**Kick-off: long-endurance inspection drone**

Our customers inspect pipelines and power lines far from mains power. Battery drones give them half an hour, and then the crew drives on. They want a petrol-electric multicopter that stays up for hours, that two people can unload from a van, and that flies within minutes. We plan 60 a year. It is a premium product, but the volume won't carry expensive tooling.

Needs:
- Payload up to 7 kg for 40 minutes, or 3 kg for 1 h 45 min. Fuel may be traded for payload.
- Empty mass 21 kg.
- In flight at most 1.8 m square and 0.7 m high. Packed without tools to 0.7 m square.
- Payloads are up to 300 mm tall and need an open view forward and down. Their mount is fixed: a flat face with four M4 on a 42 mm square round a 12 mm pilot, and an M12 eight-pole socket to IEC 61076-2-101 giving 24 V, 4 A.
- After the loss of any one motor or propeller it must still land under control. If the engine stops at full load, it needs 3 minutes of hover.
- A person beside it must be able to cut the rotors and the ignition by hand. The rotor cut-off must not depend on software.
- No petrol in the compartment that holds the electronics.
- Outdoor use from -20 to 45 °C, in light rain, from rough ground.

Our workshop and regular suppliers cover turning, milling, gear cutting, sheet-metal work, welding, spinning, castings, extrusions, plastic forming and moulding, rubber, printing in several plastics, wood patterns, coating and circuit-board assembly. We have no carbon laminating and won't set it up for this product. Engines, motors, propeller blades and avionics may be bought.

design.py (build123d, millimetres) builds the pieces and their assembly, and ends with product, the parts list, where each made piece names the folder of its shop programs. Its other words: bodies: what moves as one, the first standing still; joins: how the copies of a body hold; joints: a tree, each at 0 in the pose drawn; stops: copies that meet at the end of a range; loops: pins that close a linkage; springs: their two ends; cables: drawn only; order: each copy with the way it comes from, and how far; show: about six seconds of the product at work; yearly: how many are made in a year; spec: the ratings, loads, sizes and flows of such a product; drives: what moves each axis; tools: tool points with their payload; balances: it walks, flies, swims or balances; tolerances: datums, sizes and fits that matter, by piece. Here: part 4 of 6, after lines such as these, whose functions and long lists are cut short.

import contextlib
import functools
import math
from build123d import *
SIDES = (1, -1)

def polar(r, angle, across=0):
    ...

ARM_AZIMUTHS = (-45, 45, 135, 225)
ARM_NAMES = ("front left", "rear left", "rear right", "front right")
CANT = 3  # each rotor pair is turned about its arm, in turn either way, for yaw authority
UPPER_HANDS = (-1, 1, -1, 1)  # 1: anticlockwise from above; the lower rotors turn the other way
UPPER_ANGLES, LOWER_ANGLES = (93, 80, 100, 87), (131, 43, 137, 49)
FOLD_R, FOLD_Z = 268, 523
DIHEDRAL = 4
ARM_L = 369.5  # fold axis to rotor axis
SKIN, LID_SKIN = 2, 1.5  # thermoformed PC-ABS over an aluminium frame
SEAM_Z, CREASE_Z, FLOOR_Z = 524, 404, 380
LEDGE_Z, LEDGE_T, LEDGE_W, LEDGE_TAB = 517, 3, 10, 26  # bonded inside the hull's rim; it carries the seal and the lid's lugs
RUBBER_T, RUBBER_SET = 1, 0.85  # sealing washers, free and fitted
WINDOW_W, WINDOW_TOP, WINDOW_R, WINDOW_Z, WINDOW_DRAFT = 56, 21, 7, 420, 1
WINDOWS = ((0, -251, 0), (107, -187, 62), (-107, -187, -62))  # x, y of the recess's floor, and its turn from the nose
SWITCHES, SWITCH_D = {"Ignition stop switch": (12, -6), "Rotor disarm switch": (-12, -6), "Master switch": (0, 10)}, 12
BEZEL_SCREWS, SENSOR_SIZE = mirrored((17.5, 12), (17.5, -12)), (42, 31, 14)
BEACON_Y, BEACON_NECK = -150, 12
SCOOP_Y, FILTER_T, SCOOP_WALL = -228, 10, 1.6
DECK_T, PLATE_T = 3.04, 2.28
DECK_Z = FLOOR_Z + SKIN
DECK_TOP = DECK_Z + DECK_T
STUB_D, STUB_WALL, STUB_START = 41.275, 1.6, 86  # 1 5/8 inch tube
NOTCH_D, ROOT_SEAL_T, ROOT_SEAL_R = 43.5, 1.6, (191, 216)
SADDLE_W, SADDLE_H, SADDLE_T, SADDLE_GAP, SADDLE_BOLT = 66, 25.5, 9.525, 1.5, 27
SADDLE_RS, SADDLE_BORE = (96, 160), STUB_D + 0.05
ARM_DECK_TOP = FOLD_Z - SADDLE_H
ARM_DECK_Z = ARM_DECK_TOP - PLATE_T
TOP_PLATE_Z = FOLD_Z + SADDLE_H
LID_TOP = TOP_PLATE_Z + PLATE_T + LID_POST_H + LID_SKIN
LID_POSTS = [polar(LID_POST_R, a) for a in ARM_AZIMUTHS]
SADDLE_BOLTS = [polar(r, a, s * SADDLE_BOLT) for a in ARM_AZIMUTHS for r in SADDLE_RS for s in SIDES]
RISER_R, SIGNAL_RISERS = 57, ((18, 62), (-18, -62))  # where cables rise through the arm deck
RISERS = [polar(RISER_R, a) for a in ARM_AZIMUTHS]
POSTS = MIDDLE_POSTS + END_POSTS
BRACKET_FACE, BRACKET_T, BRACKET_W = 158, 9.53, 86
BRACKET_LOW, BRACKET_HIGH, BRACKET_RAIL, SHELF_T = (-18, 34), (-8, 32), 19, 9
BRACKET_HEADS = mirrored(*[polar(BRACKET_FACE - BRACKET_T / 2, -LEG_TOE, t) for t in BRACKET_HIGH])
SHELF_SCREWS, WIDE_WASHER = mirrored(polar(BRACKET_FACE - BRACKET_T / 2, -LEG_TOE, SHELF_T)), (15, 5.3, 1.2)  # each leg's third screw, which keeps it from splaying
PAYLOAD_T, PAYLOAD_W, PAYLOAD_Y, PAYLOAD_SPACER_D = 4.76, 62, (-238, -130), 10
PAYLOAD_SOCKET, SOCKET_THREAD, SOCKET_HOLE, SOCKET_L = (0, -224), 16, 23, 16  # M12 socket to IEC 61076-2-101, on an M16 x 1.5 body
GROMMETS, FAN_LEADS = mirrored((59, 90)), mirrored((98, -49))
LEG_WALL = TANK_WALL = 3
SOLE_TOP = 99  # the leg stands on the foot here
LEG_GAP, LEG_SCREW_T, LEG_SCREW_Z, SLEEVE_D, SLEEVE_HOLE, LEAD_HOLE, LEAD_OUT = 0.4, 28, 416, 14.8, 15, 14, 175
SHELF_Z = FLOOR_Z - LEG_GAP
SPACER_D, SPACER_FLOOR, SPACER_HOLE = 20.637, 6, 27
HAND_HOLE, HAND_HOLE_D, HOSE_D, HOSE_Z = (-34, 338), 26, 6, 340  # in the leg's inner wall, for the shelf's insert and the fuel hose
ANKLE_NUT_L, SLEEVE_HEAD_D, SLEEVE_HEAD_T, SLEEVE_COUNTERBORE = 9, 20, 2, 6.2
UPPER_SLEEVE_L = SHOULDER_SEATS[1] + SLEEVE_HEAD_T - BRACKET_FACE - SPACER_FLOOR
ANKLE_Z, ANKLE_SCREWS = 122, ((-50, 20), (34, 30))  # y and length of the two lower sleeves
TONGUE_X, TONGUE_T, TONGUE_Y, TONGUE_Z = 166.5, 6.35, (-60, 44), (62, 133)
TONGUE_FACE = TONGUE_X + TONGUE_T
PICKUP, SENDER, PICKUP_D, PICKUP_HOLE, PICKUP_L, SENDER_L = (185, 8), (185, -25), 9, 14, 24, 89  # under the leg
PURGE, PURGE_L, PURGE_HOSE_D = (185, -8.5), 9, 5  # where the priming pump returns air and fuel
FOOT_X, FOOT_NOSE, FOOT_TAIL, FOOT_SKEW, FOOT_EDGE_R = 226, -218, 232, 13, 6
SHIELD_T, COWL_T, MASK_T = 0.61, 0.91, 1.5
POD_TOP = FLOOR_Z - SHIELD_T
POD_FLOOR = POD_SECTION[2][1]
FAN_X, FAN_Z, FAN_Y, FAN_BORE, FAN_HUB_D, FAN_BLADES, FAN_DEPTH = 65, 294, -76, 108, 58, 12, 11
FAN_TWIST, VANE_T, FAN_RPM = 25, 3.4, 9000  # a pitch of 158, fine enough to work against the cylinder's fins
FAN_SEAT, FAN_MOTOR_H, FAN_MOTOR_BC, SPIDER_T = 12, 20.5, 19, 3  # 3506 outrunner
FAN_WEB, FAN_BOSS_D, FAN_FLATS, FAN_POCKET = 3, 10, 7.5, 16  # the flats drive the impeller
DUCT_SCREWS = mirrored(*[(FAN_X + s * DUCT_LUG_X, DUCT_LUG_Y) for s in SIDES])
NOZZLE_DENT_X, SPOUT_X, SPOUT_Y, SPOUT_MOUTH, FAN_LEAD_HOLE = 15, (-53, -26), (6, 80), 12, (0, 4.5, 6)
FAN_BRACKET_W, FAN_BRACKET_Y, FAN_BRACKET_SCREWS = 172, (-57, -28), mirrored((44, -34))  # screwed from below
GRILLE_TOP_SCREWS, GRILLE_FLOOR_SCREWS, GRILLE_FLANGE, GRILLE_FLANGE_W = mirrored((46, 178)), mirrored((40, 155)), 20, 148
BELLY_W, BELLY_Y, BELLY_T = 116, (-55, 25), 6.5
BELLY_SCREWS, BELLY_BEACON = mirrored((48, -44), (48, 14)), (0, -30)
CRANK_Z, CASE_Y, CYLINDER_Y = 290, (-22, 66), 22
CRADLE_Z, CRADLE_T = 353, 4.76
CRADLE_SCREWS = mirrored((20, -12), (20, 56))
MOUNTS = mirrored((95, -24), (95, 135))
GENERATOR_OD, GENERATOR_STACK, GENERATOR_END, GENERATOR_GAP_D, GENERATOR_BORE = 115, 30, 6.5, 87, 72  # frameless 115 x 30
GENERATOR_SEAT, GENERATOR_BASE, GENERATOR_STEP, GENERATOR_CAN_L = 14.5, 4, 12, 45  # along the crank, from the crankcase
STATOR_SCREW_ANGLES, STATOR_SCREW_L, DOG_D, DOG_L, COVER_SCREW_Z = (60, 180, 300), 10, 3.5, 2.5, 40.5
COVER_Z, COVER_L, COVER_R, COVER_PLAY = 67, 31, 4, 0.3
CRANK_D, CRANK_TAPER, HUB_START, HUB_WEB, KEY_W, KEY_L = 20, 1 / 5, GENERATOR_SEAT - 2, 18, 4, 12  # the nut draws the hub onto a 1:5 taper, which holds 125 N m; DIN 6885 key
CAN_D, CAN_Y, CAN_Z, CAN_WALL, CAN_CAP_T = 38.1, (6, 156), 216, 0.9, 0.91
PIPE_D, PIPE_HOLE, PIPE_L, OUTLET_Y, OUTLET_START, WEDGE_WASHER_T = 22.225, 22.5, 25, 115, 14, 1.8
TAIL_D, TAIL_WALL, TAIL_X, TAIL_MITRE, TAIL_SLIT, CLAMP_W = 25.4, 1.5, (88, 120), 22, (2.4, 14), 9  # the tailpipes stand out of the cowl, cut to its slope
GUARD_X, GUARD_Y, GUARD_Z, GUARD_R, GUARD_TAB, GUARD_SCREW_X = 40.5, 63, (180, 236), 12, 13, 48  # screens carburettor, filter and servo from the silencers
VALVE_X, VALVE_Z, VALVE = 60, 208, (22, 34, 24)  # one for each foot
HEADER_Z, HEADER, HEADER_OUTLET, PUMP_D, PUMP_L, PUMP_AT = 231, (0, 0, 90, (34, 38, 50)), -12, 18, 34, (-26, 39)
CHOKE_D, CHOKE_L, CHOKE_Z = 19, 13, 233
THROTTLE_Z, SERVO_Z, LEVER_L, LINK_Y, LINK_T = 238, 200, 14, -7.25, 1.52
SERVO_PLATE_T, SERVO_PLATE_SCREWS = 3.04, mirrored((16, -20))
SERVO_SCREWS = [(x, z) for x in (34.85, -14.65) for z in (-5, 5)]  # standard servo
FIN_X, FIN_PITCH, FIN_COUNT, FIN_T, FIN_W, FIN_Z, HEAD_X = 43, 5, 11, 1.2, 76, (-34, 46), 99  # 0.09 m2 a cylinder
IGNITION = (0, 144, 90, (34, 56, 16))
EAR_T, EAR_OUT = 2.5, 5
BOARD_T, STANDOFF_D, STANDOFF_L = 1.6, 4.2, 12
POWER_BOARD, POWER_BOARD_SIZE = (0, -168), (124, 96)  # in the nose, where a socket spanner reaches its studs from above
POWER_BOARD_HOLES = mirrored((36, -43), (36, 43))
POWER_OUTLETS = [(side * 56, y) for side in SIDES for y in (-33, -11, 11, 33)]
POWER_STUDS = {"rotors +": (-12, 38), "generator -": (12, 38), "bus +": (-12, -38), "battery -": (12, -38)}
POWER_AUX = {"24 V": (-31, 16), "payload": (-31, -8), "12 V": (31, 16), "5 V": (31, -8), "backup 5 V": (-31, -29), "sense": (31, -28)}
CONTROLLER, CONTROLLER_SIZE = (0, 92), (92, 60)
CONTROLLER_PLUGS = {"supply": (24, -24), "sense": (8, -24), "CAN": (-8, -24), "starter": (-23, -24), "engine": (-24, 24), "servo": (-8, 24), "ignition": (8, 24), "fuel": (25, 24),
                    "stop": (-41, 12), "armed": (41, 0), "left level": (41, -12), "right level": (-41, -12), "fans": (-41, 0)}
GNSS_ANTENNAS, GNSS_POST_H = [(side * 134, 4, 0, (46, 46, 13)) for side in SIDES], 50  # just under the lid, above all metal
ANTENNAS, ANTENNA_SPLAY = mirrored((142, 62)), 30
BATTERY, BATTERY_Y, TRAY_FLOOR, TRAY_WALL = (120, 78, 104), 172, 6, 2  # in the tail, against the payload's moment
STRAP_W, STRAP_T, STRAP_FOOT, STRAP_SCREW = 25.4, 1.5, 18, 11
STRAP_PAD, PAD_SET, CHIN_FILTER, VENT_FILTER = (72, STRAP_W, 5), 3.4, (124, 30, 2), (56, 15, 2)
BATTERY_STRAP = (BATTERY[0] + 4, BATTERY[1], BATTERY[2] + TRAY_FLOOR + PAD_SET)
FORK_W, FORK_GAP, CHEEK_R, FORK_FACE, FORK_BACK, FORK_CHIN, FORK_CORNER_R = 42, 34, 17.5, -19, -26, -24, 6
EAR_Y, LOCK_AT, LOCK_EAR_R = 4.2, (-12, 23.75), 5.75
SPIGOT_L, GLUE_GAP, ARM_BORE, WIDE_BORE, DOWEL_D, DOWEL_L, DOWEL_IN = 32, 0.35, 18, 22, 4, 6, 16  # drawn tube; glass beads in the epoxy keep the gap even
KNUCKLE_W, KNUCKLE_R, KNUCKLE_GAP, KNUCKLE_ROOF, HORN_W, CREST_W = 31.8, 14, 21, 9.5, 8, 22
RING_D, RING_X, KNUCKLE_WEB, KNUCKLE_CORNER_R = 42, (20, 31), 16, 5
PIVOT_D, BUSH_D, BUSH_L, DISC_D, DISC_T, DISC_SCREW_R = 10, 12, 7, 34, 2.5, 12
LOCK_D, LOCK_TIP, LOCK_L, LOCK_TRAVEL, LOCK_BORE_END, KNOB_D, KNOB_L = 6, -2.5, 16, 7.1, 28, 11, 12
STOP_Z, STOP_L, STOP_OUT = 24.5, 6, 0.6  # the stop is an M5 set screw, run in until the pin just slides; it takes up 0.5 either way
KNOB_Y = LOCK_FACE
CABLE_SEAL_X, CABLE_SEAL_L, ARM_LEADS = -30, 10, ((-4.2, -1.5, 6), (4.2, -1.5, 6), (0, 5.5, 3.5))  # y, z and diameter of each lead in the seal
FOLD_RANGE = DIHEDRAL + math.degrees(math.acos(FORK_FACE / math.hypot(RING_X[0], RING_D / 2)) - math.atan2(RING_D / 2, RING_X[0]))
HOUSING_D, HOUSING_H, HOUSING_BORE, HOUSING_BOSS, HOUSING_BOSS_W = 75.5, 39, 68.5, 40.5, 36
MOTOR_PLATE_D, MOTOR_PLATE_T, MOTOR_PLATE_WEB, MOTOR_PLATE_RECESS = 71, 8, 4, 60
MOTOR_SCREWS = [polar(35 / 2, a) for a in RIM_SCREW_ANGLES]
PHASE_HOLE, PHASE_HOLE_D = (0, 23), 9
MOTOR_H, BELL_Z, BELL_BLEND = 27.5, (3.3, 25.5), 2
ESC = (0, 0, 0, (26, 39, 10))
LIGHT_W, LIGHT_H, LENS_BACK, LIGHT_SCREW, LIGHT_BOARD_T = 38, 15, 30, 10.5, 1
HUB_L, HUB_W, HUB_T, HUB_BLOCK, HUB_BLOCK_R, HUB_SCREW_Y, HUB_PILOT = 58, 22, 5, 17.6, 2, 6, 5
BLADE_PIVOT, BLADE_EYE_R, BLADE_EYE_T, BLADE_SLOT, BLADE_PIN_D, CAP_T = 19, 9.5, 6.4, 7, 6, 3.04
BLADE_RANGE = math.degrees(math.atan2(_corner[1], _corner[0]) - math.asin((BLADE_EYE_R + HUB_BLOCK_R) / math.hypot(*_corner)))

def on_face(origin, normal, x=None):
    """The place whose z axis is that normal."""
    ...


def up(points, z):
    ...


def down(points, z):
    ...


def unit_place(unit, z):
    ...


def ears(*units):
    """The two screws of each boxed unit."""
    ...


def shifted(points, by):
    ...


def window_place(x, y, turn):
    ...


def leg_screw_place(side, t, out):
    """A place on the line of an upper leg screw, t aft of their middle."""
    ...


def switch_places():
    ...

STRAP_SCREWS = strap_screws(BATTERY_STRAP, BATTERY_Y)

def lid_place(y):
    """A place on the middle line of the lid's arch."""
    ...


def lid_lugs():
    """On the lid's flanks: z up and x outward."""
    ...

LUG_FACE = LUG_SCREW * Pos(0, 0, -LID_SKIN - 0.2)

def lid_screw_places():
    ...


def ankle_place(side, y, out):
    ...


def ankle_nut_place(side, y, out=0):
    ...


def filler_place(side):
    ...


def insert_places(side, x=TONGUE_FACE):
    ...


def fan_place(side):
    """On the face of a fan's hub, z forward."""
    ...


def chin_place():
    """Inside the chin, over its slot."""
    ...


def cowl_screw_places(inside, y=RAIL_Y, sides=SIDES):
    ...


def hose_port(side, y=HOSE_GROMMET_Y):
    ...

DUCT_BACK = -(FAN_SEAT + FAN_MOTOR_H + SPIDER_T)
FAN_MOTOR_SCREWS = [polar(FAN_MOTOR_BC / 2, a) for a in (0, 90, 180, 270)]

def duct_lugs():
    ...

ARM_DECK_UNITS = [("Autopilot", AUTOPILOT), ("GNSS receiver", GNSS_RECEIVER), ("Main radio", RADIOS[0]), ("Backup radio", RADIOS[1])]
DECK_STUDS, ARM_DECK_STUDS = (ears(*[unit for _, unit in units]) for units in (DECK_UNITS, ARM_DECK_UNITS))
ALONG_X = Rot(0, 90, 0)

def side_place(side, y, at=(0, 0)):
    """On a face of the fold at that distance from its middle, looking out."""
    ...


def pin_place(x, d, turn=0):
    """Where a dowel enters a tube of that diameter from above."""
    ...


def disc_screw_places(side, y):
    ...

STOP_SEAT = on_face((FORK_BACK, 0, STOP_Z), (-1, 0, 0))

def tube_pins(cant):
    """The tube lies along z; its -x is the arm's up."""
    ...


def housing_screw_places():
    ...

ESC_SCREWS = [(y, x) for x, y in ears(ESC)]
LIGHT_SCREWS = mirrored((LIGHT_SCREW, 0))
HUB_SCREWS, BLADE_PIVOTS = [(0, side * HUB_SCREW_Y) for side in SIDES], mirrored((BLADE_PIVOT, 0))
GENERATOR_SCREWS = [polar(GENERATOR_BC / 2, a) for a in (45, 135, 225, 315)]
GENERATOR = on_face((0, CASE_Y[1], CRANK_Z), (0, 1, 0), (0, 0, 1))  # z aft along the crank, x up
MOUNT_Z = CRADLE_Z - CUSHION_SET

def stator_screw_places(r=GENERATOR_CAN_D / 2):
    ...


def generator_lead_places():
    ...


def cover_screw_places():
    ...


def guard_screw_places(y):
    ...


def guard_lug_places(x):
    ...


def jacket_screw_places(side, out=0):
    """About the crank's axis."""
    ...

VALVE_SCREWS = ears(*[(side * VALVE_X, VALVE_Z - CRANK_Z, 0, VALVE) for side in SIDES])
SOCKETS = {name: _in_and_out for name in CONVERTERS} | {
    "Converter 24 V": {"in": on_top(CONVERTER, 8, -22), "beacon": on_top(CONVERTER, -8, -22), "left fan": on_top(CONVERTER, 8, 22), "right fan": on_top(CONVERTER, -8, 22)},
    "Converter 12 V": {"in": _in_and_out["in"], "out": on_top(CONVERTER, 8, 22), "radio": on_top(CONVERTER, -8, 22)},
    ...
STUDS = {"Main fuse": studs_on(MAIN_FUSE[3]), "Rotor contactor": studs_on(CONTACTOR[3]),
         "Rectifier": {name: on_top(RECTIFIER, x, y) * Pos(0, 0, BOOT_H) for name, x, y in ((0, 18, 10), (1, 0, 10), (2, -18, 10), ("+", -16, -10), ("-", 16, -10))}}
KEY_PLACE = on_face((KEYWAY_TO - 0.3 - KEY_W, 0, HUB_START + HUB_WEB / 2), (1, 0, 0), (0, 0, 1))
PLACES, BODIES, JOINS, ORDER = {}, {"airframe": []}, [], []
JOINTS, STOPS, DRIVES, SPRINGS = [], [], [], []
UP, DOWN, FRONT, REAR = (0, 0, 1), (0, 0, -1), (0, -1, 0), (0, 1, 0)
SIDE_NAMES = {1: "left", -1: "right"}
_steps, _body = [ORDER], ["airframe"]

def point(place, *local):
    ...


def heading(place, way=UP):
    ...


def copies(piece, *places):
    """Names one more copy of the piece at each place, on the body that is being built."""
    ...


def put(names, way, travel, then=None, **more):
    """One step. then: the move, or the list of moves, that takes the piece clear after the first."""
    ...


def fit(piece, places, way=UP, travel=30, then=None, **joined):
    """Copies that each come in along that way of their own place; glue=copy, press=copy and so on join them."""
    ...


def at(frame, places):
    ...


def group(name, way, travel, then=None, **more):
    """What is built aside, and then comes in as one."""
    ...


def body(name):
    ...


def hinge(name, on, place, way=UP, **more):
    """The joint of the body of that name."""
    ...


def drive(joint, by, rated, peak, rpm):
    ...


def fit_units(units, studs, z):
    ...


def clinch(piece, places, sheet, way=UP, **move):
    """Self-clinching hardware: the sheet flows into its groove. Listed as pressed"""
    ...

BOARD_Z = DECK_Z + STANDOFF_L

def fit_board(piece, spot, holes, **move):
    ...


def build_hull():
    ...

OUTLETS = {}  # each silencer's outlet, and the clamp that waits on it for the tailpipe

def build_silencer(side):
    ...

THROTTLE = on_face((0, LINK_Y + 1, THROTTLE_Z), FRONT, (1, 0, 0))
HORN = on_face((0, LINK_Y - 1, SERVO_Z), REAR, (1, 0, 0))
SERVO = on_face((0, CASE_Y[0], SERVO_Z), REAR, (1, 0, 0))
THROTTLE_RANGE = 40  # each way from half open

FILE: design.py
def build_engine():
    crank_axis = Pos(0, 0, CRANK_Z)
    case = copies("Engine", crank_axis) + copies("Carburettor", crank_axis)
    case += copies("Choke solenoid", on_face((18, CYLINDER_Y, CHOKE_Z), (1, 0, 0)))
    with body("crankshaft"):
        crank = copies("Crankshaft", GENERATOR)
    with body("throttle"):
        lever = copies("Throttle lever", THROTTLE)
    put(case + crank + lever, UP, 30)
    hinge("crankshaft", "airframe", GENERATOR)
    drive("crankshaft", [case[0], crank[0]], 6.6, 7.3, 8500)

    housing = fit("Generator housing", GENERATOR, travel=50)
    fit("Generator screw, thread lock", at(GENERATOR, up(GENERATOR_SCREWS, GENERATOR_BASE)), travel=60)
    seat = GENERATOR * Pos(0, 0, GENERATOR_SEAT)
    stator = copies("Generator stator", seat) + copies("Generator windings", seat * Rot(180, 0, 0), seat * Pos(0, 0, GENERATOR_STACK))
    put(stator, REAR, 50)
    JOINS.append([stator[0], housing, "press"])  # the housing is heated to 150 C, and the stator goes in on thermal paste
    fit("Stator screw, thread lock", at(GENERATOR, stator_screw_places(GENERATOR_OD / 2 + STATOR_SCREW_L - DOG_L + 0.3)))
    with body("crankshaft"):
        fit("Crank key", GENERATOR * KEY_PLACE, travel=6, then=(0, 50, 0))
        with group("generator rotor", REAR, 50):
            hub = fit("Rotor hub", GENERATOR * Pos(0, 0, HUB_START))
            fit("Generator rotor", seat, DOWN, 40, glue=hub)  # retaining compound for 200 C
        fit("Crank washer", GENERATOR * Pos(0, 0, HUB_START + HUB_WEB))
        fit("Crank nut, thread lock", GENERATOR * Pos(0, 0, HUB_START + HUB_WEB + 2.5))
    cover = GENERATOR * Pos(0, 0, COVER_Z) * Rot(180, 0, 0)
    fit("Generator cover", cover, DOWN, 40)
    fit("Unit screw, thread lock", at(cover, cover_screw_places()))
    for side in SIDES:
        fit(f"{SIDE_NAMES[side].capitalize()} cylinder jacket", crank_axis, (side, 0, 0), 100)
        fit("Engine screw, thread lock", at(crank_axis, jacket_screw_places(side, COWL_T)))
        plug = on_face((side * HEAD_X, CYLINDER_Y, CRANK_Z), (side, 0, 0), (0, side, 0))
        cap = copies("Plug cap", plug) + copies("Plug cap boot", plug)
        put(cap, heading(plug), 30)
        JOINS.append([cap[1], case[0], "press"])

    with body("throttle link"):
        fit("Throttle link", on_face((LEVER_L, LINK_Y + LINK_T / 2, (THROTTLE_Z + SERVO_Z) / 2), FRONT, (1, 0, 0)), travel=40)
    with body("throttle"):
        fit("Link pin, thread lock", THROTTLE * Pos(LEVER_L, 0, 2), travel=40)
    with group("throttle servo", FRONT, 50):
        plate = on_face((0, CASE_Y[0], CRANK_Z), FRONT, (1, 0, 0))
        fit("Servo plate", plate)
        servo = copies("Throttle servo", SERVO)
        with body("servo horn"):
            servo += copies("Servo horn", HORN)
        put(servo, REAR, 40)
        fit("Unit screw, thread lock", at(SERVO, up(SERVO_SCREWS, 2.5)), travel=40)
        header = plate * Pos(0, HEADER_Z - CRANK_Z, SERVO_PLATE_T)
        put(copies("Header tank", header * unit_place(HEADER, 0)) + copies("Priming pump", header * Pos(-PUMP_L / 2, *PUMP_AT) * ALONG_X), FRONT, 60)
        fit("Unit screw, thread lock", at(header, up(ears(HEADER), EAR_T)), travel=60)
    fit("Servo plate screw, thread lock", at(plate, up(SERVO_PLATE_SCREWS, SERVO_PLATE_T)), travel=40)
    with body("servo horn"):
        fit("Link pin, thread lock", HORN * Pos(LEVER_L, 0, 2), travel=10, then=(0, 0, -40))
    hinge("servo horn", "airframe", HORN, range=[-THROTTLE_RANGE, THROTTLE_RANGE])
    hinge("throttle link", "servo horn", HORN * Pos(LEVER_L, 0))
    hinge("throttle", "airframe", THROTTLE)
    DRIVES.append({"joint": "servo horn", "by": servo, "rated": 0.3, "peak": 1, "speed": 350})
    fit("Air filter", Pos(0, CYLINDER_Y, THROTTLE_Z - 16), DOWN, clamp=case[1])
    for side in SIDES:
        build_silencer(side)
    with group("heat guard", DOWN, 80):
        clinch("Thin clinch nut M3", [place * Rot(180, 0, 0) for place in guard_screw_places(CASE_Y[0] + COWL_T)], fit("Heat guard", Pos()), travel=90)
    fit("Engine screw, thread lock", guard_lug_places(GUARD_X), travel=70)
    fit("Unit screw, thread lock", guard_screw_places(CASE_Y[0] - SERVO_PLATE_T), travel=60)
    fit("Fuel valve", [plate * Pos(side * VALVE_X, VALVE_Z - CRANK_Z, SERVO_PLATE_T) for side in SIDES])
    fit("Unit screw, thread lock", at(plate, up(VALVE_SCREWS, SERVO_PLATE_T + EAR_T)), travel=60)


def build_power_unit():
    with group("power unit", DOWN, 60, then=(0, 380, 0)):
        build_engine()
        with group("cradle", UP, 60):
            fit("Cradle", Pos(0, 0, CRADLE_Z))
            fit("Ignition unit", unit_place(IGNITION, CRADLE_Z + CRADLE_T))
            fit("Unit screw, thread lock", up(ears(IGNITION), CRADLE_Z + CRADLE_T + EAR_T))
            fit("Cushion", up(MOUNTS, CRADLE_Z + CRADLE_T) + down(MOUNTS, CRADLE_Z))
            fit("Mount sleeve", up(MOUNTS, MOUNT_Z), travel=45)
        fit("Cradle screw, thread lock", up(CRADLE_SCREWS, CRADLE_Z + CRADLE_T), travel=45)
    for x, y in MOUNTS:
        fit("Mount washer", down([(x, y)], MOUNT_Z), travel=5, then=(0, math.copysign(160, y), 0))
    fit("Mount screw, thread lock", down(MOUNTS, MOUNT_Z - 2), travel=220)


def build_fan(side, mask):
    frame, name = fan_place(side), f"{SIDE_NAMES[side]} fan"
    base = frame * Pos(0, 0, DUCT_BACK + SPIDER_T)
    with group(name, REAR, 50):
        duct = fit("Fan duct", frame, glue=mask)
        fit("Duct insert", at(frame, duct_lugs()), press=duct)
        motor = copies("Fan motor", base)
        with body(name):
            motor += copies("Fan motor bell", base)
        put(motor, FRONT, 50)
        fit("Fan motor screw, nylon patch", at(frame, down(FAN_MOTOR_SCREWS, DUCT_BACK)))
        fit(f"{SIDE_NAMES[side].capitalize()} fan nozzle", frame * Pos(0, 0, DUCT_BACK), DOWN, glue=duct)
        with body(name):
            impeller = fit("Fan impeller", frame, travel=40)
            fit("Wide washer", frame * Pos(0, 0, FAN_WEB - FAN_SEAT))
            fit("Impeller nut", frame * Pos(0, 0, FAN_WEB - FAN_SEAT + WIDE_WASHER[2]))
            fit("Fan cap", frame, glue=impeller)
    hinge(name, "airframe", frame)
    drive(name, motor, 0.085, 0.25, FAN_RPM)


def build_pod():
    """Cowl, grille and fan unit come off from outside, with the aircraft on its feet."""
    with group("fan unit", DOWN, 7.9, then=(0, -260, 0)):
        mask = fit("Fan mask", Pos())
        fit("Chin filter", chin_place(), (0, 1, 0), 10, then=(0, 70, 0), glue=mask)
        for side in SIDES:
            build_fan(side, mask)
        fit("Fan bracket", Pos(0, 0, POD_TOP - PLATE_T))
        fit("Duct screw, nylon patch", up(DUCT_SCREWS, POD_TOP))
    fit("Fan bracket screw, nylon patch", down(FAN_BRACKET_SCREWS, POD_TOP - PLATE_T), travel=230)
    with group("cowl", REAR, 330):
        cowl = fit("Cowl", Pos())
        put(copies("Hose grommet", *[hose_port(side) * Pos(0, 0, -COWL_T / 2) for side in SIDES]), FRONT, 45)
        JOINS.extend([f"Hose grommet-{n}", cowl, "snap"] for n in (1, 2))
        clinch("Thin clinch nut M3", up(BELLY_SCREWS, POD_FLOOR + COWL_T), cowl, travel=230)
        fairing = fit("Belly fairing", Pos(0, 0, POD_FLOOR), DOWN)
        fit("Belly screw, nylon patch", down(BELLY_SCREWS, POD_FLOOR - BELLY_T + 2.5))
        seat = down([BELLY_BEACON], POD_FLOOR - BELLY_T)[0]
        beacon = copies("Belly beacon", seat) + copies("Belly beacon dome", seat * Pos(0, 0, 8))
        put(beacon, DOWN, 30)
        JOINS.append([beacon[0], fairing, "glue"])
    for side, (outlet, clamp) in OUTLETS.items():  # the clamps are tightened from behind, before the grille goes on
        JOINS.append([clamp, fit("Tailpipe", on_face((side * TAIL_X[0], OUTLET_Y, CAN_Z), (side, 0, 0), UP), travel=60, clamp=outlet), "clamp"])
    with group("grille", REAR, 130):
        grille = fit("Grille", Pos())
        clinch("Thin clinch nut M3", up(GRILLE_FLOOR_SCREWS, POD_FLOOR + 2 * COWL_T), grille, travel=6, then=(0, -40, 0))
    fit("Cowl screw, thread lock", cowl_screw_places(0) + down(GRILLE_FLOOR_SCREWS, POD_FLOOR))
    fit("Pod screw, nylon patch", down(GRILLE_TOP_SCREWS, POD_TOP - COWL_T))


def build_equipment():
    """All of this goes in and out under the open lid, with the frame and the arms in place."""
    fit_board("Power board", POWER_BOARD, POWER_BOARD_HOLES, travel=55, then=[(0, -5, 0), (0, 0, 130)])
    fit("Battery tray", Pos(0, BATTERY_Y, DECK_TOP), travel=190)
    fit("Battery", Pos(0, BATTERY_Y, DECK_TOP + TRAY_FLOOR), travel=190)
    with group("battery strap", UP, 190):
        strap = fit("Battery strap", Pos(0, BATTERY_Y, DECK_TOP))
        fit("Strap pad", Pos(0, BATTERY_Y, DECK_TOP + BATTERY_STRAP[2] - STRAP_PAD[2]), DOWN, 120, glue=strap)
    fit("Strap nut", up(STRAP_SCREWS, DECK_TOP + STRAP_T), travel=190)


def build_foot(side):
    name = SIDE_NAMES[side].capitalize()
    with group(f"{name} foot".lower(), DOWN, 60):
        foot = fit(f"{name} foot tank", Pos())
        fit("Tank insert", insert_places(side), press=foot)
        pickup, purge, sender = (Pos(side * x, y, SOLE_TOP) for x, y in (PICKUP, PURGE, SENDER))
        for piece, place in (("Fuel pickup", pickup), ("Purge fitting", purge), ("Level sender", sender), ("Filler cap", filler_place(side))):
            plug = copies(piece, place) + copies(f"{piece} seal", place)
            put(plug, heading(place), 100)
            JOINS.append([plug[1], foot, "press"])
            if piece == "Fuel pickup":  # the branch is threaded in through the filler, and its stem drawn out of the pickup's hole to be pushed on
                branch = copies("Pickup branch", pickup * Rot(0, 0, 90 - 90 * side))
                _steps[-1].append({"put": branch, "in_place": "threaded"})
                JOINS.append([branch[0], plug[0], "press"])
        fit(f"{name} toe pad", Pos(), DOWN, glue=foot)
        fit("Heel pad", Pos((side - 1) * FOOT_X, 0), DOWN, glue=foot)
    fit("Foot screw, thread lock", insert_places(side, TONGUE_X))

def build_leg(side):
    """Two screws hold the shoulder and a third the shelf under the hull. Polyamide is flamed and primed where it is bonded."""
    name, shelf, outward = SIDE_NAMES[side].capitalize(), SHELF_SCREWS[side < 0], Vector(heading(leg_screw_place(side, 0, 0)))
    for n in (1, 2):
        fit("Wide washer", Pos(*shelf, DECK_Z - n * WIDE_WASHER[2]), DOWN)
    with group(f"{name} leg".lower(), tuple(outward), 120):
        leg = fit(f"{name} leg", Pos())
        seat = Pos(*shelf, SHELF_Z - LEG_WALL)
        fit("Shelf insert", seat, DOWN, 4, then=[(side * 3, HAND_HOLE[0] - shelf[1], HAND_HOLE[1] + 5.25 - seat.position.Z), (-side * 60, 0, 0)], press=leg)
        for t in SIDES:
            sleeve = fit("Shoulder sleeve", leg_screw_place(side, t * LEG_SCREW_T, BRACKET_FACE + SPACER_FLOOR), travel=60, glue=leg)
            fit("Leg spacer", leg_screw_place(side, t * LEG_SCREW_T, BRACKET_FACE), DOWN, 70, glue=sleeve)
        fit("Foot tongue", on_face((min(side * TONGUE_X, side * TONGUE_FACE), 0, 0), (1, 0, 0), (0, 1, 0)), FRONT, 50)
        for (y, length), end in zip(ANKLE_SCREWS, ("Front", "Rear")):
            fit(f"{end} ankle sleeve", ankle_place(side, y, 0), travel=45, glue=leg)
            fit("Ankle nut", ankle_nut_place(side, y), travel=25, glue=leg)
            fit(f"{end} ankle screw, thread lock", ankle_place(side, y, length - SLEEVE_COUNTERBORE), travel=45)
    fit("Leg screw, thread lock", [leg_screw_place(side, t * LEG_SCREW_T, BRACKET_FACE + SPACER_FLOOR + UPPER_SLEEVE_L - SLEEVE_COUNTERBORE) for t in SIDES], travel=60)
    fit("Shelf screw, thread lock", Pos(*shelf, DECK_TOP + BRACKET_RAIL), travel=37, then=[tuple(outward * -20), (0, 0, 130)])
    build_foot(side)


def fold_place(azimuth):
    return Rot(0, 0, azimuth) * Pos(FOLD_R, 0, FOLD_Z)


def arm_place(azimuth):
    return fold_place(azimuth) * Rot(0, -DIHEDRAL, 0)


def tip_place(k):
    return arm_place(ARM_AZIMUTHS[k]) * Pos(ARM_L, 0) * Rot(CANT * (-1) ** k, 0, 0)


def motor_seat(k, side):
    """On the plate of an arm's upper (side 1) or lower motor, looking out."""
    return tip_place(k) * Rot(90 - 90 * side, 0, 0) * Pos(0, 0, HOUSING_H / 2)


def sunk_dowel(place):
    """A dowel is m6 in a reamed hole, and is set in the joint's epoxy."""
    return place * Pos(0, 0, -DOWEL_L - 0.1)


def build_upper_frame():
    with group("arm deck", UP, 60):
        deck = fit("Arm deck", Pos(0, 0, ARM_DECK_Z))
        clinch("Clinch nut M5", down(SADDLE_BOLTS, ARM_DECK_Z), deck)
        clinch("Unit stud", up(ARM_DECK_STUDS + ears(*GNSS_ANTENNAS), ARM_DECK_Z), deck, DOWN)
        fit("Arm grommet", up(RISERS, ARM_DECK_Z + PLATE_T / 2), snap=deck)
        fit("Signal grommet", up(SIGNAL_RISERS, ARM_DECK_Z + PLATE_T / 2), snap=deck)
        fit_units(ARM_DECK_UNITS, ARM_DECK_STUDS, ARM_DECK_TOP)
    for azimuth, name in zip(ARM_AZIMUTHS, ARM_NAMES):
        line = Rot(0, 0, azimuth) * Pos(0, 0, FOLD_Z)
        with group(f"{name} stub", UP, 70):
            stub = fit("Arm stub", line * Pos(STUB_START, 0))
            fork = fit("Fold fork", fold_place(azimuth), (1, 0, 0), 45, glue=stub)
            fit("Dowel", sunk_dowel(fold_place(azimuth) * pin_place(FORK_BACK - DOWEL_IN, STUB_D)), press=fork)
            fit("Arm cable seal", fold_place(azimuth) * Pos(CABLE_SEAL_X, 0), (1, 0, 0), 70, press=fork)
            fit("Root seal", line * Pos(ROOT_SEAL_R[0], 0) * ALONG_X, DOWN, ROOT_SEAL_R[1] - STUB_START + 5, glue=stub)
            for r in SADDLE_RS[::-1]:
                fit("Saddle", line * on_face((r - SADDLE_T / 2, 0, 0), (1, 0, 0), (0, 1, 0)), DOWN, r - STUB_START + 20, clamp=stub)
    with group("top plate", UP, 30):
        clinch("Clinch nut M4", down(LID_POSTS, TOP_PLATE_Z), fit("Top plate", Pos(0, 0, TOP_PLATE_Z)))
    fit("Lid post, thread lock", up(LID_POSTS, TOP_PLATE_Z + PLATE_T))
    fit("Saddle bolt, thread lock", up(SADDLE_BOLTS, TOP_PLATE_Z + PLATE_T), travel=70)
    fit("Frame screw, thread lock", up(POSTS + BRACKET_HEADS, ARM_DECK_TOP), travel=70)
    fit("Antenna post, thread lock", up(ears(*GNSS_ANTENNAS), ARM_DECK_TOP), travel=70)
    fit("GNSS antenna", [unit_place(unit, ARM_DECK_TOP + GNSS_POST_H) for unit in GNSS_ANTENNAS])
    fit("Antenna screw, nylon patch", up(ears(*GNSS_ANTENNAS), ARM_DECK_TOP + GNSS_POST_H + EAR_T))


LEVELS = {1: "upper", -1: "lower"}
ROTOR_RPM = 3900


def rotor_name(k, side):
    return f"{ARM_NAMES[k]} {LEVELS[side]} rotor"


def rotor_angle(k, side):
    return (UPPER_ANGLES if side > 0 else LOWER_ANGLES)[k]


def rotor_place(k, side):
    return motor_seat(k, side) * Rot(0, 0, side * rotor_angle(k, side))


def build_motor(k, side):
    seat, name = motor_seat(k, side), rotor_name(k, side)
    with group(name, heading(seat), 30):
        fit("Motor plate", seat)
        motor = copies("Motor stator", seat) + copies("Motor windings", seat) + copies("Motor bearing", *at(seat, up([(0, 0)], 2) + up([(0, 0)], 16)))
        with body(name):
            motor += copies("Motor bell", rotor_place(k, side))
        put(motor, heading(seat), 30)
        fit("Motor screw, thread lock", at(seat, down(MOTOR_SCREWS, -MOTOR_PLATE_WEB)))
        fit("Motor controller", seat * Pos(0, 0, -MOTOR_PLATE_WEB) * Rot(180, 0, 90))
        fit("Unit screw, thread lock", at(seat, down(ESC_SCREWS, -MOTOR_PLATE_WEB - EAR_T)))
    hinge(name, f"{ARM_NAMES[k]} arm", rotor_place(k, side), (0, 0, side))
    drive(name, [motor[0], motor[-1]], 1.6, 3.2, ROTOR_RPM)


def build_propeller(k, side):
    name, frame = rotor_name(k, side), rotor_place(k, side) * Pos(0, 0, MOTOR_H)
    top = HUB_T + BLADE_SLOT + CAP_T
    with body(name):
        with group(f"{ARM_NAMES[k]} {LEVELS[side]} propeller", heading(frame), 30):
            hub = fit("Propeller hub", frame)
            for n in (1, 2):
                pivot = frame * Rot(0, 0, 180 * (n - 1)) * Pos(BLADE_PIVOT, 0, HUB_T)
                with body(f"{name} blade {n}"):
                    blade = fit(BLADES[side * UPPER_HANDS[k]], pivot * Pos(0, 0, BLADE_EYE_T / 2) * Rot(90 - 90 * side, 0, 0), (0, 0, side))
                washer = fit("Blade wave washer", pivot * Pos(0, 0, BLADE_EYE_T))
                hinge(f"{name} blade {n}", name, pivot, (0, 0, side), range=[-round(BLADE_RANGE, 1), round(BLADE_RANGE, 1)], holds_by=[washer, blade])
                STOPS.extend({"joint": f"{name} blade {n}", "at": end * round(BLADE_RANGE, 1), "between": [blade, hub]} for end in SIDES)
            fit("Hub cap", frame * Pos(0, 0, HUB_T + BLADE_SLOT))
            fit("Blade pin, thread lock", at(frame, up(BLADE_PIVOTS, top)))
        fit("Hub screw, thread lock", at(frame, up(HUB_SCREWS, top)))


BLADES = {1: "Anticlockwise propeller blade", -1: "Clockwise propeller blade"}
LENSES = ("Red lens", "Clear lens", "Clear lens", "Green lens")
STOW_BLADE, STOW_LOWER_HUB = 80, 28


def stowed(k):
    """How the propellers of an arm lie before it folds: blades along the tube, the lower pair turned clear of the leg."""
    pose = {}
    for side in SIDES:
        turn = 90 - rotor_angle(k, side) - STOW_LOWER_HUB * (side < 0) * (-1) ** k
        pose |= {rotor_name(k, side): turn, f"{rotor_name(k, side)} blade 1": STOW_BLADE, f"{rotor_name(k, side)} blade 2": -STOW_BLADE}
    return pose


def lens_place(k):
    return tip_place(k) * on_face((LENS_BACK, 0, 0), (1, 0, 0), (0, 1, 0))


def build_arm(k):
    azimuth, name, outward = ARM_AZIMUTHS[k], ARM_NAMES[k], (1, 0, 0)
    root, arm, tip, fork = fold_place(azimuth), arm_place(azimuth), tip_place(k), f"Fold fork-{k + 1}"
    lock = root * side_place(1, 0, LOCK_AT)
    spring = fit("Lock spring", lock * Pos(0, 0, LOCK_TIP + LOCK_L), DOWN, 55)
    with body(f"{name} lock"):
        pin = fit("Lock pin", lock, DOWN, 65)
        knob = fit("Lock knob", lock * Pos(0, 0, KNOB_Y))  # screwed on with thread lock
    stop = fit("Stop screw, thread lock", root * STOP_SEAT * Pos(0, 0, STOP_L + FORK_BACK - FORK_FACE - STOP_OUT), travel=8, then=(0, 0, 60))
    pulled = [round(c * LOCK_TRAVEL, 3) for c in heading(lock)]
    with body(f"{name} arm"), group(f"{name} arm", heading(root, outward), 60, aside={pin: pulled, knob: pulled}):
        knuckle = fit("Fold knuckle", arm)
        fit("Fold bush", [arm * side_place(side, KNUCKLE_W / 2) for side in SIDES], press=knuckle)
        along = arm * Pos(RING_X[1], 0) * ALONG_X
        tube = fit(TUBES[(-1) ** k], along, travel=45, glue=knuckle)
        housing = fit("Motor housing", tip, outward, 45, glue=tube)
        for place, holder in zip(tube_pins(CANT * (-1) ** k), (knuckle, housing)):
            fit("Dowel", sunk_dowel(along * place), press=holder)
        with group(f"{name} light", heading(tip, outward), 20):
            fit(LENSES[k], lens_place(k), glue=housing)
            fit("Light board", lens_place(k) * Pos(0, 0, -LIGHT_BOARD_T), DOWN)
            fit("Light screw", at(lens_place(k), down(LIGHT_SCREWS, -LIGHT_BOARD_T)))
        for side in SIDES:
            build_motor(k, side)
        fit("Rim screw, thread lock", at(tip, housing_screw_places()), travel=20)
    fit("Pivot disc", [root * side_place(side, FORK_W / 2) for side in SIDES])
    fit("Disc screw, thread lock", [root * place for side in SIDES for place in disc_screw_places(side, FORK_W / 2 + DISC_T)])
    JOINTS.append({"name": f"{name} lock", "type": "slide", "on": "airframe", "moves": f"{name} lock", "at": point(lock), "axis": heading(lock), "range": [0, LOCK_TRAVEL]})
    # The pin holds the arm open; folded, it hangs on its stop by its weight.
    hinge(f"{name} arm", "airframe", root, (0, 1, 0), range=[0, round(FOLD_RANGE, 1)], holds_by=[pin, knuckle], after={f"{name} lock": LOCK_TRAVEL, **stowed(k)})
    STOPS.extend([{"joint": f"{name} lock", "at": 0, "between": [knob, fork]}, {"joint": f"{name} lock", "at": LOCK_TRAVEL, "between": [pin, fork]},
                  {"joint": f"{name} arm", "at": 0, "between": [knuckle, stop]}, {"joint": f"{name} arm", "at": round(FOLD_RANGE, 1), "between": [knuckle, fork]}])
    SPRINGS.append({"copy": spring, "from": [f"{name} lock", point(lock, 0, 0, LOCK_TIP + LOCK_L)], "to": ["airframe", point(lock, 0, 0, LOCK_BORE_END)]})
    for side in SIDES:
        build_propeller(k, side)


TUBES = {1: "Arm tube, right twist", -1: "Arm tube, left twist"}


def build_lid():
    ledges = {}
    for kind, azimuth in (("End", -90), ("Side", 0)):
        for turn in (0, 180):
            ledges[azimuth + turn] = fit(f"{kind} ledge", Rot(0, 0, turn) * Pos(0, 0, LEDGE_Z), travel=40, glue="Hull-1")
            fit(f"{kind} seal", Rot(0, 0, turn) * Pos(0, 0, LEDGE_Z + LEDGE_T), glue=ledges[azimuth + turn])
    for n, place in enumerate(lid_lugs()):
        with group(f"lid lug {n + 1}", UP, 40):
            lug = fit("Lid lug", place, glue=ledges[max(ledges, key=lambda azimuth: place.position.dot(Vector(polar(1, azimuth))))])
            fit("Lug insert", place * LUG_FACE, press=lug)
    with group("lid", UP, 60):
        lid = fit("Lid", Pos())
        with group("air scoop", REAR, 20, then=(0, 0, -40)):
            scoop = fit("Air scoop", Pos(), glue=lid)
            fit("Intake filter", on_face((0, SCOOP_Y, 0), FRONT, (1, 0, 0)), UP, 40, glue=scoop)
        fit("Beacon gasket", lid_place(BEACON_Y))
        fit("Lid beacon", lid_place(BEACON_Y) * Pos(0, 0, RUBBER_SET))
        fit("Switch nut", lid_place(BEACON_Y) * Pos(0, 0, -LID_SKIN) * Rot(180, 0, 0), travel=45)
    screws = up(LID_POSTS, LID_TOP) + lid_screw_places()
    fit("Sealing washer", screws)
    fit("Lid screw, nylon patch", [place * Pos(0, 0, RUBBER_SET) for place in screws])


build_hull()
for _side in SIDES:
    build_leg(_side)
build_upper_frame()
build_power_unit()
build_pod()
build_equipment()
for _k in range(4):
    build_arm(_k)
build_lid()
JOINTS.sort(key=lambda joint: joint["name"].count("rotor") + joint["name"].count("blade"))  # parents first


# ================================================================ cables and hoses
# Bus, 44 to 50 V: the engine gives 5.9 kW, and generator (92 %) and rectifier (99 %) 5.3 kW, 110 A. Hover at 33.5 kg takes 3.73 kW at the shafts, which is
#   91 A at 85 %, and the rest 6 A. The battery lies across the bus behind a 200 A fuse, and gives the rest of the 220 A peak, or five minutes' hover.
#   The rectifier's MOSFETs lose 55 W into a 1.5 W/K sink in the fans' air, which runs on after a stop. They also start the engine, and short the phases above 54 V.
# Rotors: bus > contactor > power board. Each of the eight motor controllers is limited to 27 A, has a 30 A fuse, a twin 2.5 mm2 lead and three phases to its motor,
#   and feeds its arm's light from a current-limited 5 V. The contactor's enable loop runs through the disarm switch and the backup radio's cut-off contact:
#   either one takes the power off all eight rotors, with no processor between. The hybrid controller reads its state.
# The converters hang on the contactor's fused tap, ahead of its switch, each behind a fuse on the power board:
#   24 V, 10 A: both fans (4.2 A each, with built-in drivers) and the belly beacon. The hybrid controller sets their speed by head and winding temperature and counts
#     their pulses: they stand until the engine is warm, and run on after it stops. Their PWM line is fed through the ignition stop switch, which so stops them.
#   24 V, 4 A: the payload socket alone.
#   12 V, 8 A: hybrid controller, and through it throttle servo (2 A), ignition (0.7 A), two fuel valves (0.3 A), priming pump (0.3 A) and choke (0.5 A);
#     and the backup radio, by a lead of its own with a 1 A fuse. Its cut-off contact stays as it is without power.
#   5 V, 8 A, twice: the autopilot's two inputs, and through its current-limited ports main radio, satellite receiver, range sensors, lid beacon and the backup radio's second input.
# The hybrid controller reads bus voltage and shunts, crank sensor, head and winding temperature (Pt1000) and both fuel levels, and talks CAN with the autopilot.
# The ignition stop switch breaks the supply of ignition, valves, pump and choke. The master switch opens the battery's protection board, which kills the bus once the engine stands.
# Fuel: two strainers low in each foot > leg > its valve > header tank > the carburettor's own diaphragm pump. The priming pump draws the air off the header's top and
#   back to the feet, before a start and now and then in flight; a cold engine is cranked with the choke shut. The header feeds a minute of full power.
#   The controller draws from the fuller foot, and shuts both when the engine stands. All of it lies below the hull and ahead of the cylinders.
# Cooling, at full power on a 45 C day: each fan gives 65 l/s at 330 Pa for 0.065 N m, and 36 l/s of it pass its cylinder's fins at 21 m/s: 7 W/K, so 1.2 kW leave the head at 215 C.
#   The generator's blower drives 35 l/s of 70 C air through 55 passages at 28 m/s. With windings and outside that is 7.7 W/K: 470 W leave the housing at 130 C and the copper at 170 C.
CABLES = []
RED, BLACK_LEAD, SIGNAL, HOSE = "red rubber", "black rubber", "grey rubber", "#e0b020 rubber"
PHASES = ("yellow rubber", "blue rubber", "white rubber")
LEFT, RIGHT = (1, 0, 0), (-1, 0, 0)
BOARD_TOP, STUD_H = BOARD_Z + BOARD_T, 10


def cable(d, finish, leaves, points, arrives, beyond=(), on="airframe", far=None):
    """A lead through those points, and on through those beyond on the far body."""
    spots = [Vector(p) for p in (*points, *beyond)]
    ways = [Vector(leaves), *[(b - a).normalized() / (b - a).length + (c - b).normalized() / (c - b).length for a, b, c in zip(spots, spots[1:], spots[2:])], Vector(arrives)]
    CABLES.append({"d": d, "finish": finish, "through": [[on if n < len(points) else far, [round(c, 2) for c in spot], [round(c, 3) for c in way.normalized()]] for n, (spot, way) in enumerate(zip(spots, ways))]})


def lead(d, finish, start, end, *over):
    """From one socket to another, over those points, or else in an arch."""
    a, b = point(start), point(end)
    over = over or [((a[0] + b[0]) / 2, (a[1] + b[1]) / 2, (a[2] + b[2] + math.dist(a[:2], b[:2])) / 2)]
    cable(d, finish, heading(start), [a, *over, b], heading(end, DOWN))


def jack(piece, name):
    return PLACES[piece][0] * (SOCKETS.get(piece, {}) | STUDS.get(piece, {}))[name]


def on_power_board(spot, above=0):
    return Pos(*shifted([spot], POWER_BOARD)[0], BOARD_TOP + above)


def on_controller(plug):
    return Pos(*shifted([CONTROLLER_PLUGS[plug]], CONTROLLER)[0], BOARD_TOP)


def down_through(spot, dx, dy, z=DECK_Z):
    """Through a grommet in the deck whose underside is z."""
    return [(spot[0] + dx, spot[1] + dy, z + height) for height in (6, -3)]


def past_duct(side, y):
    """Down between a fan's duct and the cowl."""
    return [(side * x, y + dy, z) for x, dy, z in ((105, (-49 - y) / 2, 356), (119, 0, 326), (126, 0, FAN_Z), (119, 0, 260), (101, 0, 228))]


def wire_arm(k):
    root, arm, tip, name = fold_place(ARM_AZIMUTHS[k]), arm_place(ARM_AZIMUTHS[k]), tip_place(k), f"{ARM_NAMES[k]} arm"
    line, half, face = Rot(0, 0, ARM_AZIMUTHS[k]), ESC[3][1] / 2, HOUSING_H / 2 - MOTOR_PLATE_WEB - ESC[3][2]
    stub = lambda y, z: [point(line, STUB_START + 8, y, FOLD_Z + z), *[point(root, CABLE_SEAL_X - back, y, z) for back in (30, CABLE_SEAL_L, 0)]]
    tube = lambda y: [point(arm, RING_X[0], y, 0), point(arm, RING_X[1] + SPIGOT_L + 10, y, 0), point(tip, -HOUSING_BOSS - SPIGOT_L - 10, y, 0), point(tip, -HOUSING_BOSS, y, y)]
    for side, n, (y, z, d) in zip((-1, 1), ((3, 2), (0, 1), (5, 4), (6, 7))[k], ARM_LEADS):
        start, level = point(on_power_board(POWER_OUTLETS[n])), 462 - 10 * (n % 4)
        riser = [point(line, RISER_R, y, ARM_DECK_Z - 3), point(line, RISER_R + 1, y, ARM_DECK_Z + 5), point(line, RISER_R + 9, y, FOLD_Z - 8.5)]
        lane = [(start[0], start[1] + 28, level), (math.copysign(54 if riser[0][1] > 0 else 44, start[0]), riser[0][1] - 36, level + 4)]
        cable(d, BLACK_LEAD, UP, [start, *lane, *riser, *stub(y, z)], heading(tip, LEFT), [*tube(side * 4.9), point(tip, -half, side * 6, side * (face + 2.5))], far=name)
        seat = motor_seat(k, side)
        for x, finish in zip((-2.7, 0, 2.7), PHASES):
            cable(2.6, finish, heading(seat, REAR), [point(seat, x, ESC[3][0] / 2, -11), point(seat, x, PHASE_HOLE[1], -1), point(seat, x, PHASE_HOLE[1], 0)], heading(seat), on=name)
    port, (_, z, d) = jack("Autopilot", ARM_NAMES[k]), ARM_LEADS[2]
    cable(d, SIGNAL, heading(port), [point(port), point(line, RISER_R + 10, 0, FOLD_Z + 3), *stub(0, z)], heading(tip, LEFT), [*tube(0), point(tip, -half, -6, face + 2)], far=name)
    cable(3, SIGNAL, heading(tip, DOWN), [point(tip, 0, 0, face), point(tip, 0, 0, -face)], heading(tip, DOWN), on=name)
    for y, finish in ((-1.8, RED), (1.8, BLACK_LEAD)):
        cable(1, finish, heading(tip, (1, 0, -0.4)), [point(tip, half, y, face + 1.5), point(tip, LENS_BACK - LIGHT_BOARD_T, y, 3.3)], heading(tip, LEFT), on=name)


def wire_bus():
    """16 mm2 from the rectifier, 25 mm2 from the battery and to the rotors."""
    stud, front = lambda name: on_power_board(POWER_STUDS[name], STUD_H), BATTERY_Y - BATTERY[1] / 2
    for n, finish in enumerate(PHASES):
        (dx, dy), hole, end = polar(3.7, (210, 90, -30)[n]), GENERATOR * generator_lead_places()[n], point(jack("Rectifier", n))
        slack = ([(66, 80, 348), (60, 86, 366)], [(78, 84, 337), (75, 96, 356)], [(86, 77, 322), (93, 84, 342), (78, 88, 361)])[n]
        cable(6, finish, heading(hole), [point(hole, 0, 0, -2.5), point(hole, 0, 0, 9), *slack, *down_through(GROMMETS[0], dx, dy)[::-1],
                                ((59 + end[0]) / 2, 62, end[2] + 20 + 9 * n), end], DOWN)
    lead(8, RED, jack("Rectifier", "+"), jack("Rotor contactor", "in"))
    lead(8, BLACK_LEAD, jack("Rectifier", "-"), stud("generator -"), (20, -24, 456), (20, -92, 458))
    lead(9, RED, on_face((-45, front, 462), FRONT), jack("Main fuse", "in"), (-62, 88, 457))
    lead(9, RED, jack("Main fuse", "out"), jack("Rotor contactor", "in"), (-66, 2, 440), (-34, -38, 442))
    lead(9, BLACK_LEAD, on_face((2, front, 478), FRONT), stud("battery -"), (2, -100, 478), (10, -180, 462))
    lead(9, RED, jack("Rotor contactor", "out"), stud("rotors +"))
    lead(5, RED, jack("Rotor contactor", "bus"), stud("bus +"), (-28, -102, 452), (-16, -176, 452))


def wire_supply():
    aux = lambda name: on_power_board(POWER_AUX[name])
    lead(4, RED, aux("24 V"), jack("Converter 24 V", "in"), (-36, -128, 422), (-50, -70, 420), (-94, -6, 422))
    lead(4, RED, aux("12 V"), jack("Converter 12 V", "in"), (34, -128, 422), (44, -70, 420), (68, -6, 422))
    lead(4, RED, aux("5 V"), jack("Converter 5 V", "in"), (37, -150, 430), (50, -90, 420), (102, -6, 422))
    lead(4, RED, aux("payload"), jack("Payload converter", "in"), (-12, -168, 424), (36, -118, 417), (62, -98, 418))
    lead(4, RED, aux("backup 5 V"), jack("Backup converter", "in"), (-43, -170, 426), (-58, -106, 420))
    lead(3, SIGNAL, aux("sense"), on_controller("sense"), (30, -165, 466), (14, -100, 472), (11, 50, 466))
    lead(3, SIGNAL, on_controller("starter"), jack("Rectifier", "start"), (-12, 44, 440))
    lead(4, RED, jack("Converter 12 V", "out"), on_controller("supply"), (50, 56, 422))
    lead(2.5, SIGNAL, jack("Rotor contactor", "armed"), on_controller("armed"), (31, -22, 436), (42, 66, 462))
    for d, start, over, offset, port in ((4, jack("Converter 5 V", "out"), (70, 62, 470), (2.8, -1.8), "supply"), (3, on_controller("CAN"), (8, 70, 462), (-2.8, -2), "CAN")):
        end = jack("Autopilot", port)
        lead(d, RED if d > 3 else SIGNAL, start, end, over, *down_through(SIGNAL_RISERS[0], *offset, ARM_DECK_Z)[::-1], (18 + offset[0], 59, FOLD_Z - 1), (end.position.X + 3, 43, FOLD_Z + 17))
    lead(4, RED, jack("Backup converter", "out"), jack("Autopilot", "backup"), (-62, -47, 416), (-38, -56, 420), (-22, -62, 470), *down_through(SIGNAL_RISERS[1], 2.8, 1.8, ARM_DECK_Z)[::-1], (-12, -60, FOLD_Z - 6), (6, -54, FOLD_Z + 9), (13, -36, FOLD_Z + 13))
    for side, (dx, dy) in zip(SIDES, ((-1.9, 0), (1.6, 0))):
        port = jack("Converter 24 V", f"{SIDE_NAMES[side]} fan")
        over = [(-80, 46, 474), (-20, 4, 488), (20, -6, 488), (70, -20, 474)] if side > 0 else [(-114, 10, 440)]
        cable(4, BLACK_LEAD, UP, [point(port), *over, *down_through(FAN_LEADS[side < 0], dx, dy), (side * 92, -59, 365), (side * 76, -61, 362), (side * FAN_X, -48, 362),
                                  *[(side * FAN_X, FAN_Y - DUCT_BACK + FAN_LEAD_HOLE[1], z) for z in (348, 336)], (side * FAN_X, -30, 308), (side * FAN_X, FAN_Y - DUCT_BACK - SPIDER_T, FAN_Z)], FRONT)
        lead(1.5, SIGNAL, port * Pos(0, 2.8), on_controller("fans") * Pos(0, side))  # the lead's two signal cores
    cable(3, BLACK_LEAD, UP, [point(jack("Converter 24 V", "beacon")), (-114, -14, 424), *down_through(FAN_LEADS[1], -2.1, 0), *past_duct(-1, -60), (-70, -62, 192), (-36, -50, 180), (-9, -34, 178),
                              (*BELLY_BEACON, POD_FLOOR - 0.5)], DOWN)
    socket = Pos(*PAYLOAD_SOCKET, FLOOR_Z - PAYLOAD_T + SOCKET_L)
    lead(5, RED, jack("Payload converter", "out"), socket * Pos(2, 0), (84, -72, 440), (86, -108, 454), (68, -150, 476), (54, -200, 474), (24, -221, 448))
    lead(3, SIGNAL, jack("Main radio", "payload"), socket * Pos(-3, 0), (-14, 56, 542), (22, -40, 543), (18, -150, 522), (6, -208, 505), (-2, -222, 450))

def wire_engine():
    down_right = lambda plug, dx, dy, over: [point(on_controller(plug)), over, *down_through(GROMMETS[1], dx, dy)]
    sensor, winding = lambda side: (side * 30, 63, CRANK_Z + 19.9), GENERATOR * generator_lead_places()[3]
    cable(3, SIGNAL, UP, [*down_right("engine", 3, -3, (-42, 106, 422)), (-56, 76, 358), (-45, 66.5, 345), (-35, 63, 329), sensor(-1)], (0.6, 0, -0.8))
    cable(2, SIGNAL, UP, [*down_right("engine", -3, -3, (-46, 110, 426)), (-62, 81, 354), point(winding, 0, 0, 9), point(winding, 0, 0, -2.5)], heading(winding, DOWN))
    cable(3, RED, UP, [*down_right("ignition", -1, 2.6, (-24, 120, 436)), (-55, 108, 367), (-43, 128, 366), (-28, 133, 366)], LEFT)
    cable(2.5, SIGNAL, (0.6, 0, 0.8), [sensor(1), (35, 63, 329), (45, 65, 344), (55, 68, 355), (44, 86, 364), (42, 122, 365), (28, 133, 366)], RIGHT)
    for side in SIDES:
        cable(5, "stainless steel", (side, 0, 0), [(side * 28, 154, 366), (side * 56, 146, 366), (side * 74, 116, 366), (side * 104, 84, 358), (side * 114, 38, 338), (side * 116, CYLINDER_Y, CRANK_Z + 22)], DOWN)
    # Servo, valves, pump and choke are fed from the cool side, ahead of the cylinders; the fuel lead branches at the left valve.
    lead(3, SIGNAL, on_controller("servo"), on_face((22, -40, SERVO_Z - 10), DOWN), (8, 106, 452), (92, 50, 446), (100, -28, 432), *down_through(FAN_LEADS[0], 1.6, -1.6),
         *past_duct(1, -60), (80, -56, 190), (56, -48, 175), (30, -42, 176))
    left, right = (place * SOCKETS["Fuel valve"]["coil"] for place in PLACES["Fuel valve"])
    lead(3, RED, on_controller("fuel"), left, (44, 106, 436), (96, 50, 438), (100, -28, 424), *down_through(FAN_LEADS[0], 1.6, 1.6), *past_duct(1, -65), (80, -68, 199))
    lead(2, RED, left * Pos(-2.5, 0), right, (44, -63, 189), (-44, -63, 189))
    lead(2, RED, left * Pos(0, 2), PLACES["Priming pump"][0] * on_face((-PUMP_D / 2, 0, PUMP_L - 6), RIGHT), (50, -70, 197), (24, -82, 201))
    lead(2, RED, left * Pos(0, -2), on_face((25, CYLINDER_Y - CHOKE_D / 2, CHOKE_Z), FRONT), (53, -61, 186), (37, -48, 180), (33, -24, 175.5), (34, -9, 188), (29, -2, 222))
    switch, back = dict(zip(SWITCHES, switch_places())), BATTERY_Y + BATTERY[1] / 2
    terminal = lambda name, side: on_face(point(switch[name], -side * 5, 0, -17), (side, 0, 0))
    lead(2.5, SIGNAL, terminal("Ignition stop switch", -1), on_controller("stop"), (-42, 229, 417), (-70, 205, 432), (-70, 140, 440), (-48, 112, 428))
    lead(2.5, RED, terminal("Rotor disarm switch", 1), jack("Rotor contactor", "disarm"), (42, 229, 417), (70, 205, 432), (70, 140, 456), (50, 100, 466), (22, 20, 468), (-16, -14, 466), (-27, -36, 436))
    lead(2.5, SIGNAL, terminal("Master switch", -1), on_face((-30, back, 462), REAR), (-24, 232, 442), (-29, 225, 458))


def wire_avionics():
    gnss = lambda side: Pos(*GNSS_ANTENNAS[side < 0][:2], ARM_DECK_TOP + GNSS_POST_H) * Rot(180, 0, 0)
    cable(3, SIGNAL, LEFT, [point(jack("Autopilot", "GNSS")), point(jack("GNSS receiver", "data"))], LEFT)
    lead(2.5, BLACK_LEAD, jack("GNSS receiver", "left antenna"), gnss(1), (112, -3, 528))
    lead(2.5, BLACK_LEAD, jack("GNSS receiver", "right antenna"), gnss(-1), (54, 4, 533), (-116, 4, 530))
    for side, radio, riser, (x, y) in zip(SIDES, ("Main radio", "Backup radio"), SIGNAL_RISERS, ANTENNAS):
        cable(3, SIGNAL, (0, side, 0), [point(jack("Autopilot", radio)), point(jack(radio, "data"))], (0, side, 0))
        lead(2.5, BLACK_LEAD, jack(radio, "antenna"), Pos(x, y, FLOOR_Z + 12), (side * 17.5, side * 75.5, FOLD_Z + 1), (side * 18, side * 65, FOLD_Z - 9.5),
             *down_through(riser, 0, side * 3, ARM_DECK_Z), (side * 36, side * 68, 478), (side * 128, 62 if side > 0 else 40, 466))
    lead(2.5, RED, jack("Backup radio", "cut-off"), jack("Rotor contactor", "radio"), (-21, -80, 532), *down_through(SIGNAL_RISERS[1], -3, 1.5, ARM_DECK_Z), (-10, -64, 466), (22, -76, 440))
    lead(2.5, RED, jack("Converter 12 V", "radio"), jack("Backup radio", "supply"), (58, 44, 446), (30, -30, 484), (-8, -62, 482), *down_through(SIGNAL_RISERS[1], 3.2, -2.6, ARM_DECK_Z)[::-1],
         (-9, -69, 520), (8, -80, 531))
    lead(4, SIGNAL, jack("Autopilot", "sensors"), window_place(*WINDOWS[0]) * Pos(-10, 0, -SKIN - RUBBER_SET - SENSOR_SIZE[2]) * Rot(180, 0, 0), (-10, -58, 540), (-9, -90, 540), (-8, -150, 525), (-8, -208, 500), (-9, -216, 445))
    for side, window in zip(SIDES, WINDOWS[1:]):
        front, flank = window_place(*WINDOWS[0]), window_place(*window)
        cable(4, SIGNAL, (side, 0, 0), [point(front, side * 21, 0, -12), (side * 62, -229, WINDOW_Z), point(flank, -side * 21, 0, -12)], heading(flank, (side, 0, 0)))
    lead(4, BLACK_LEAD, jack("Autopilot", "beacon"), lid_place(BEACON_Y) * Pos(0, 0, -9) * Rot(180, 0, 0), (0, -55, 538), (0, -128, 530))
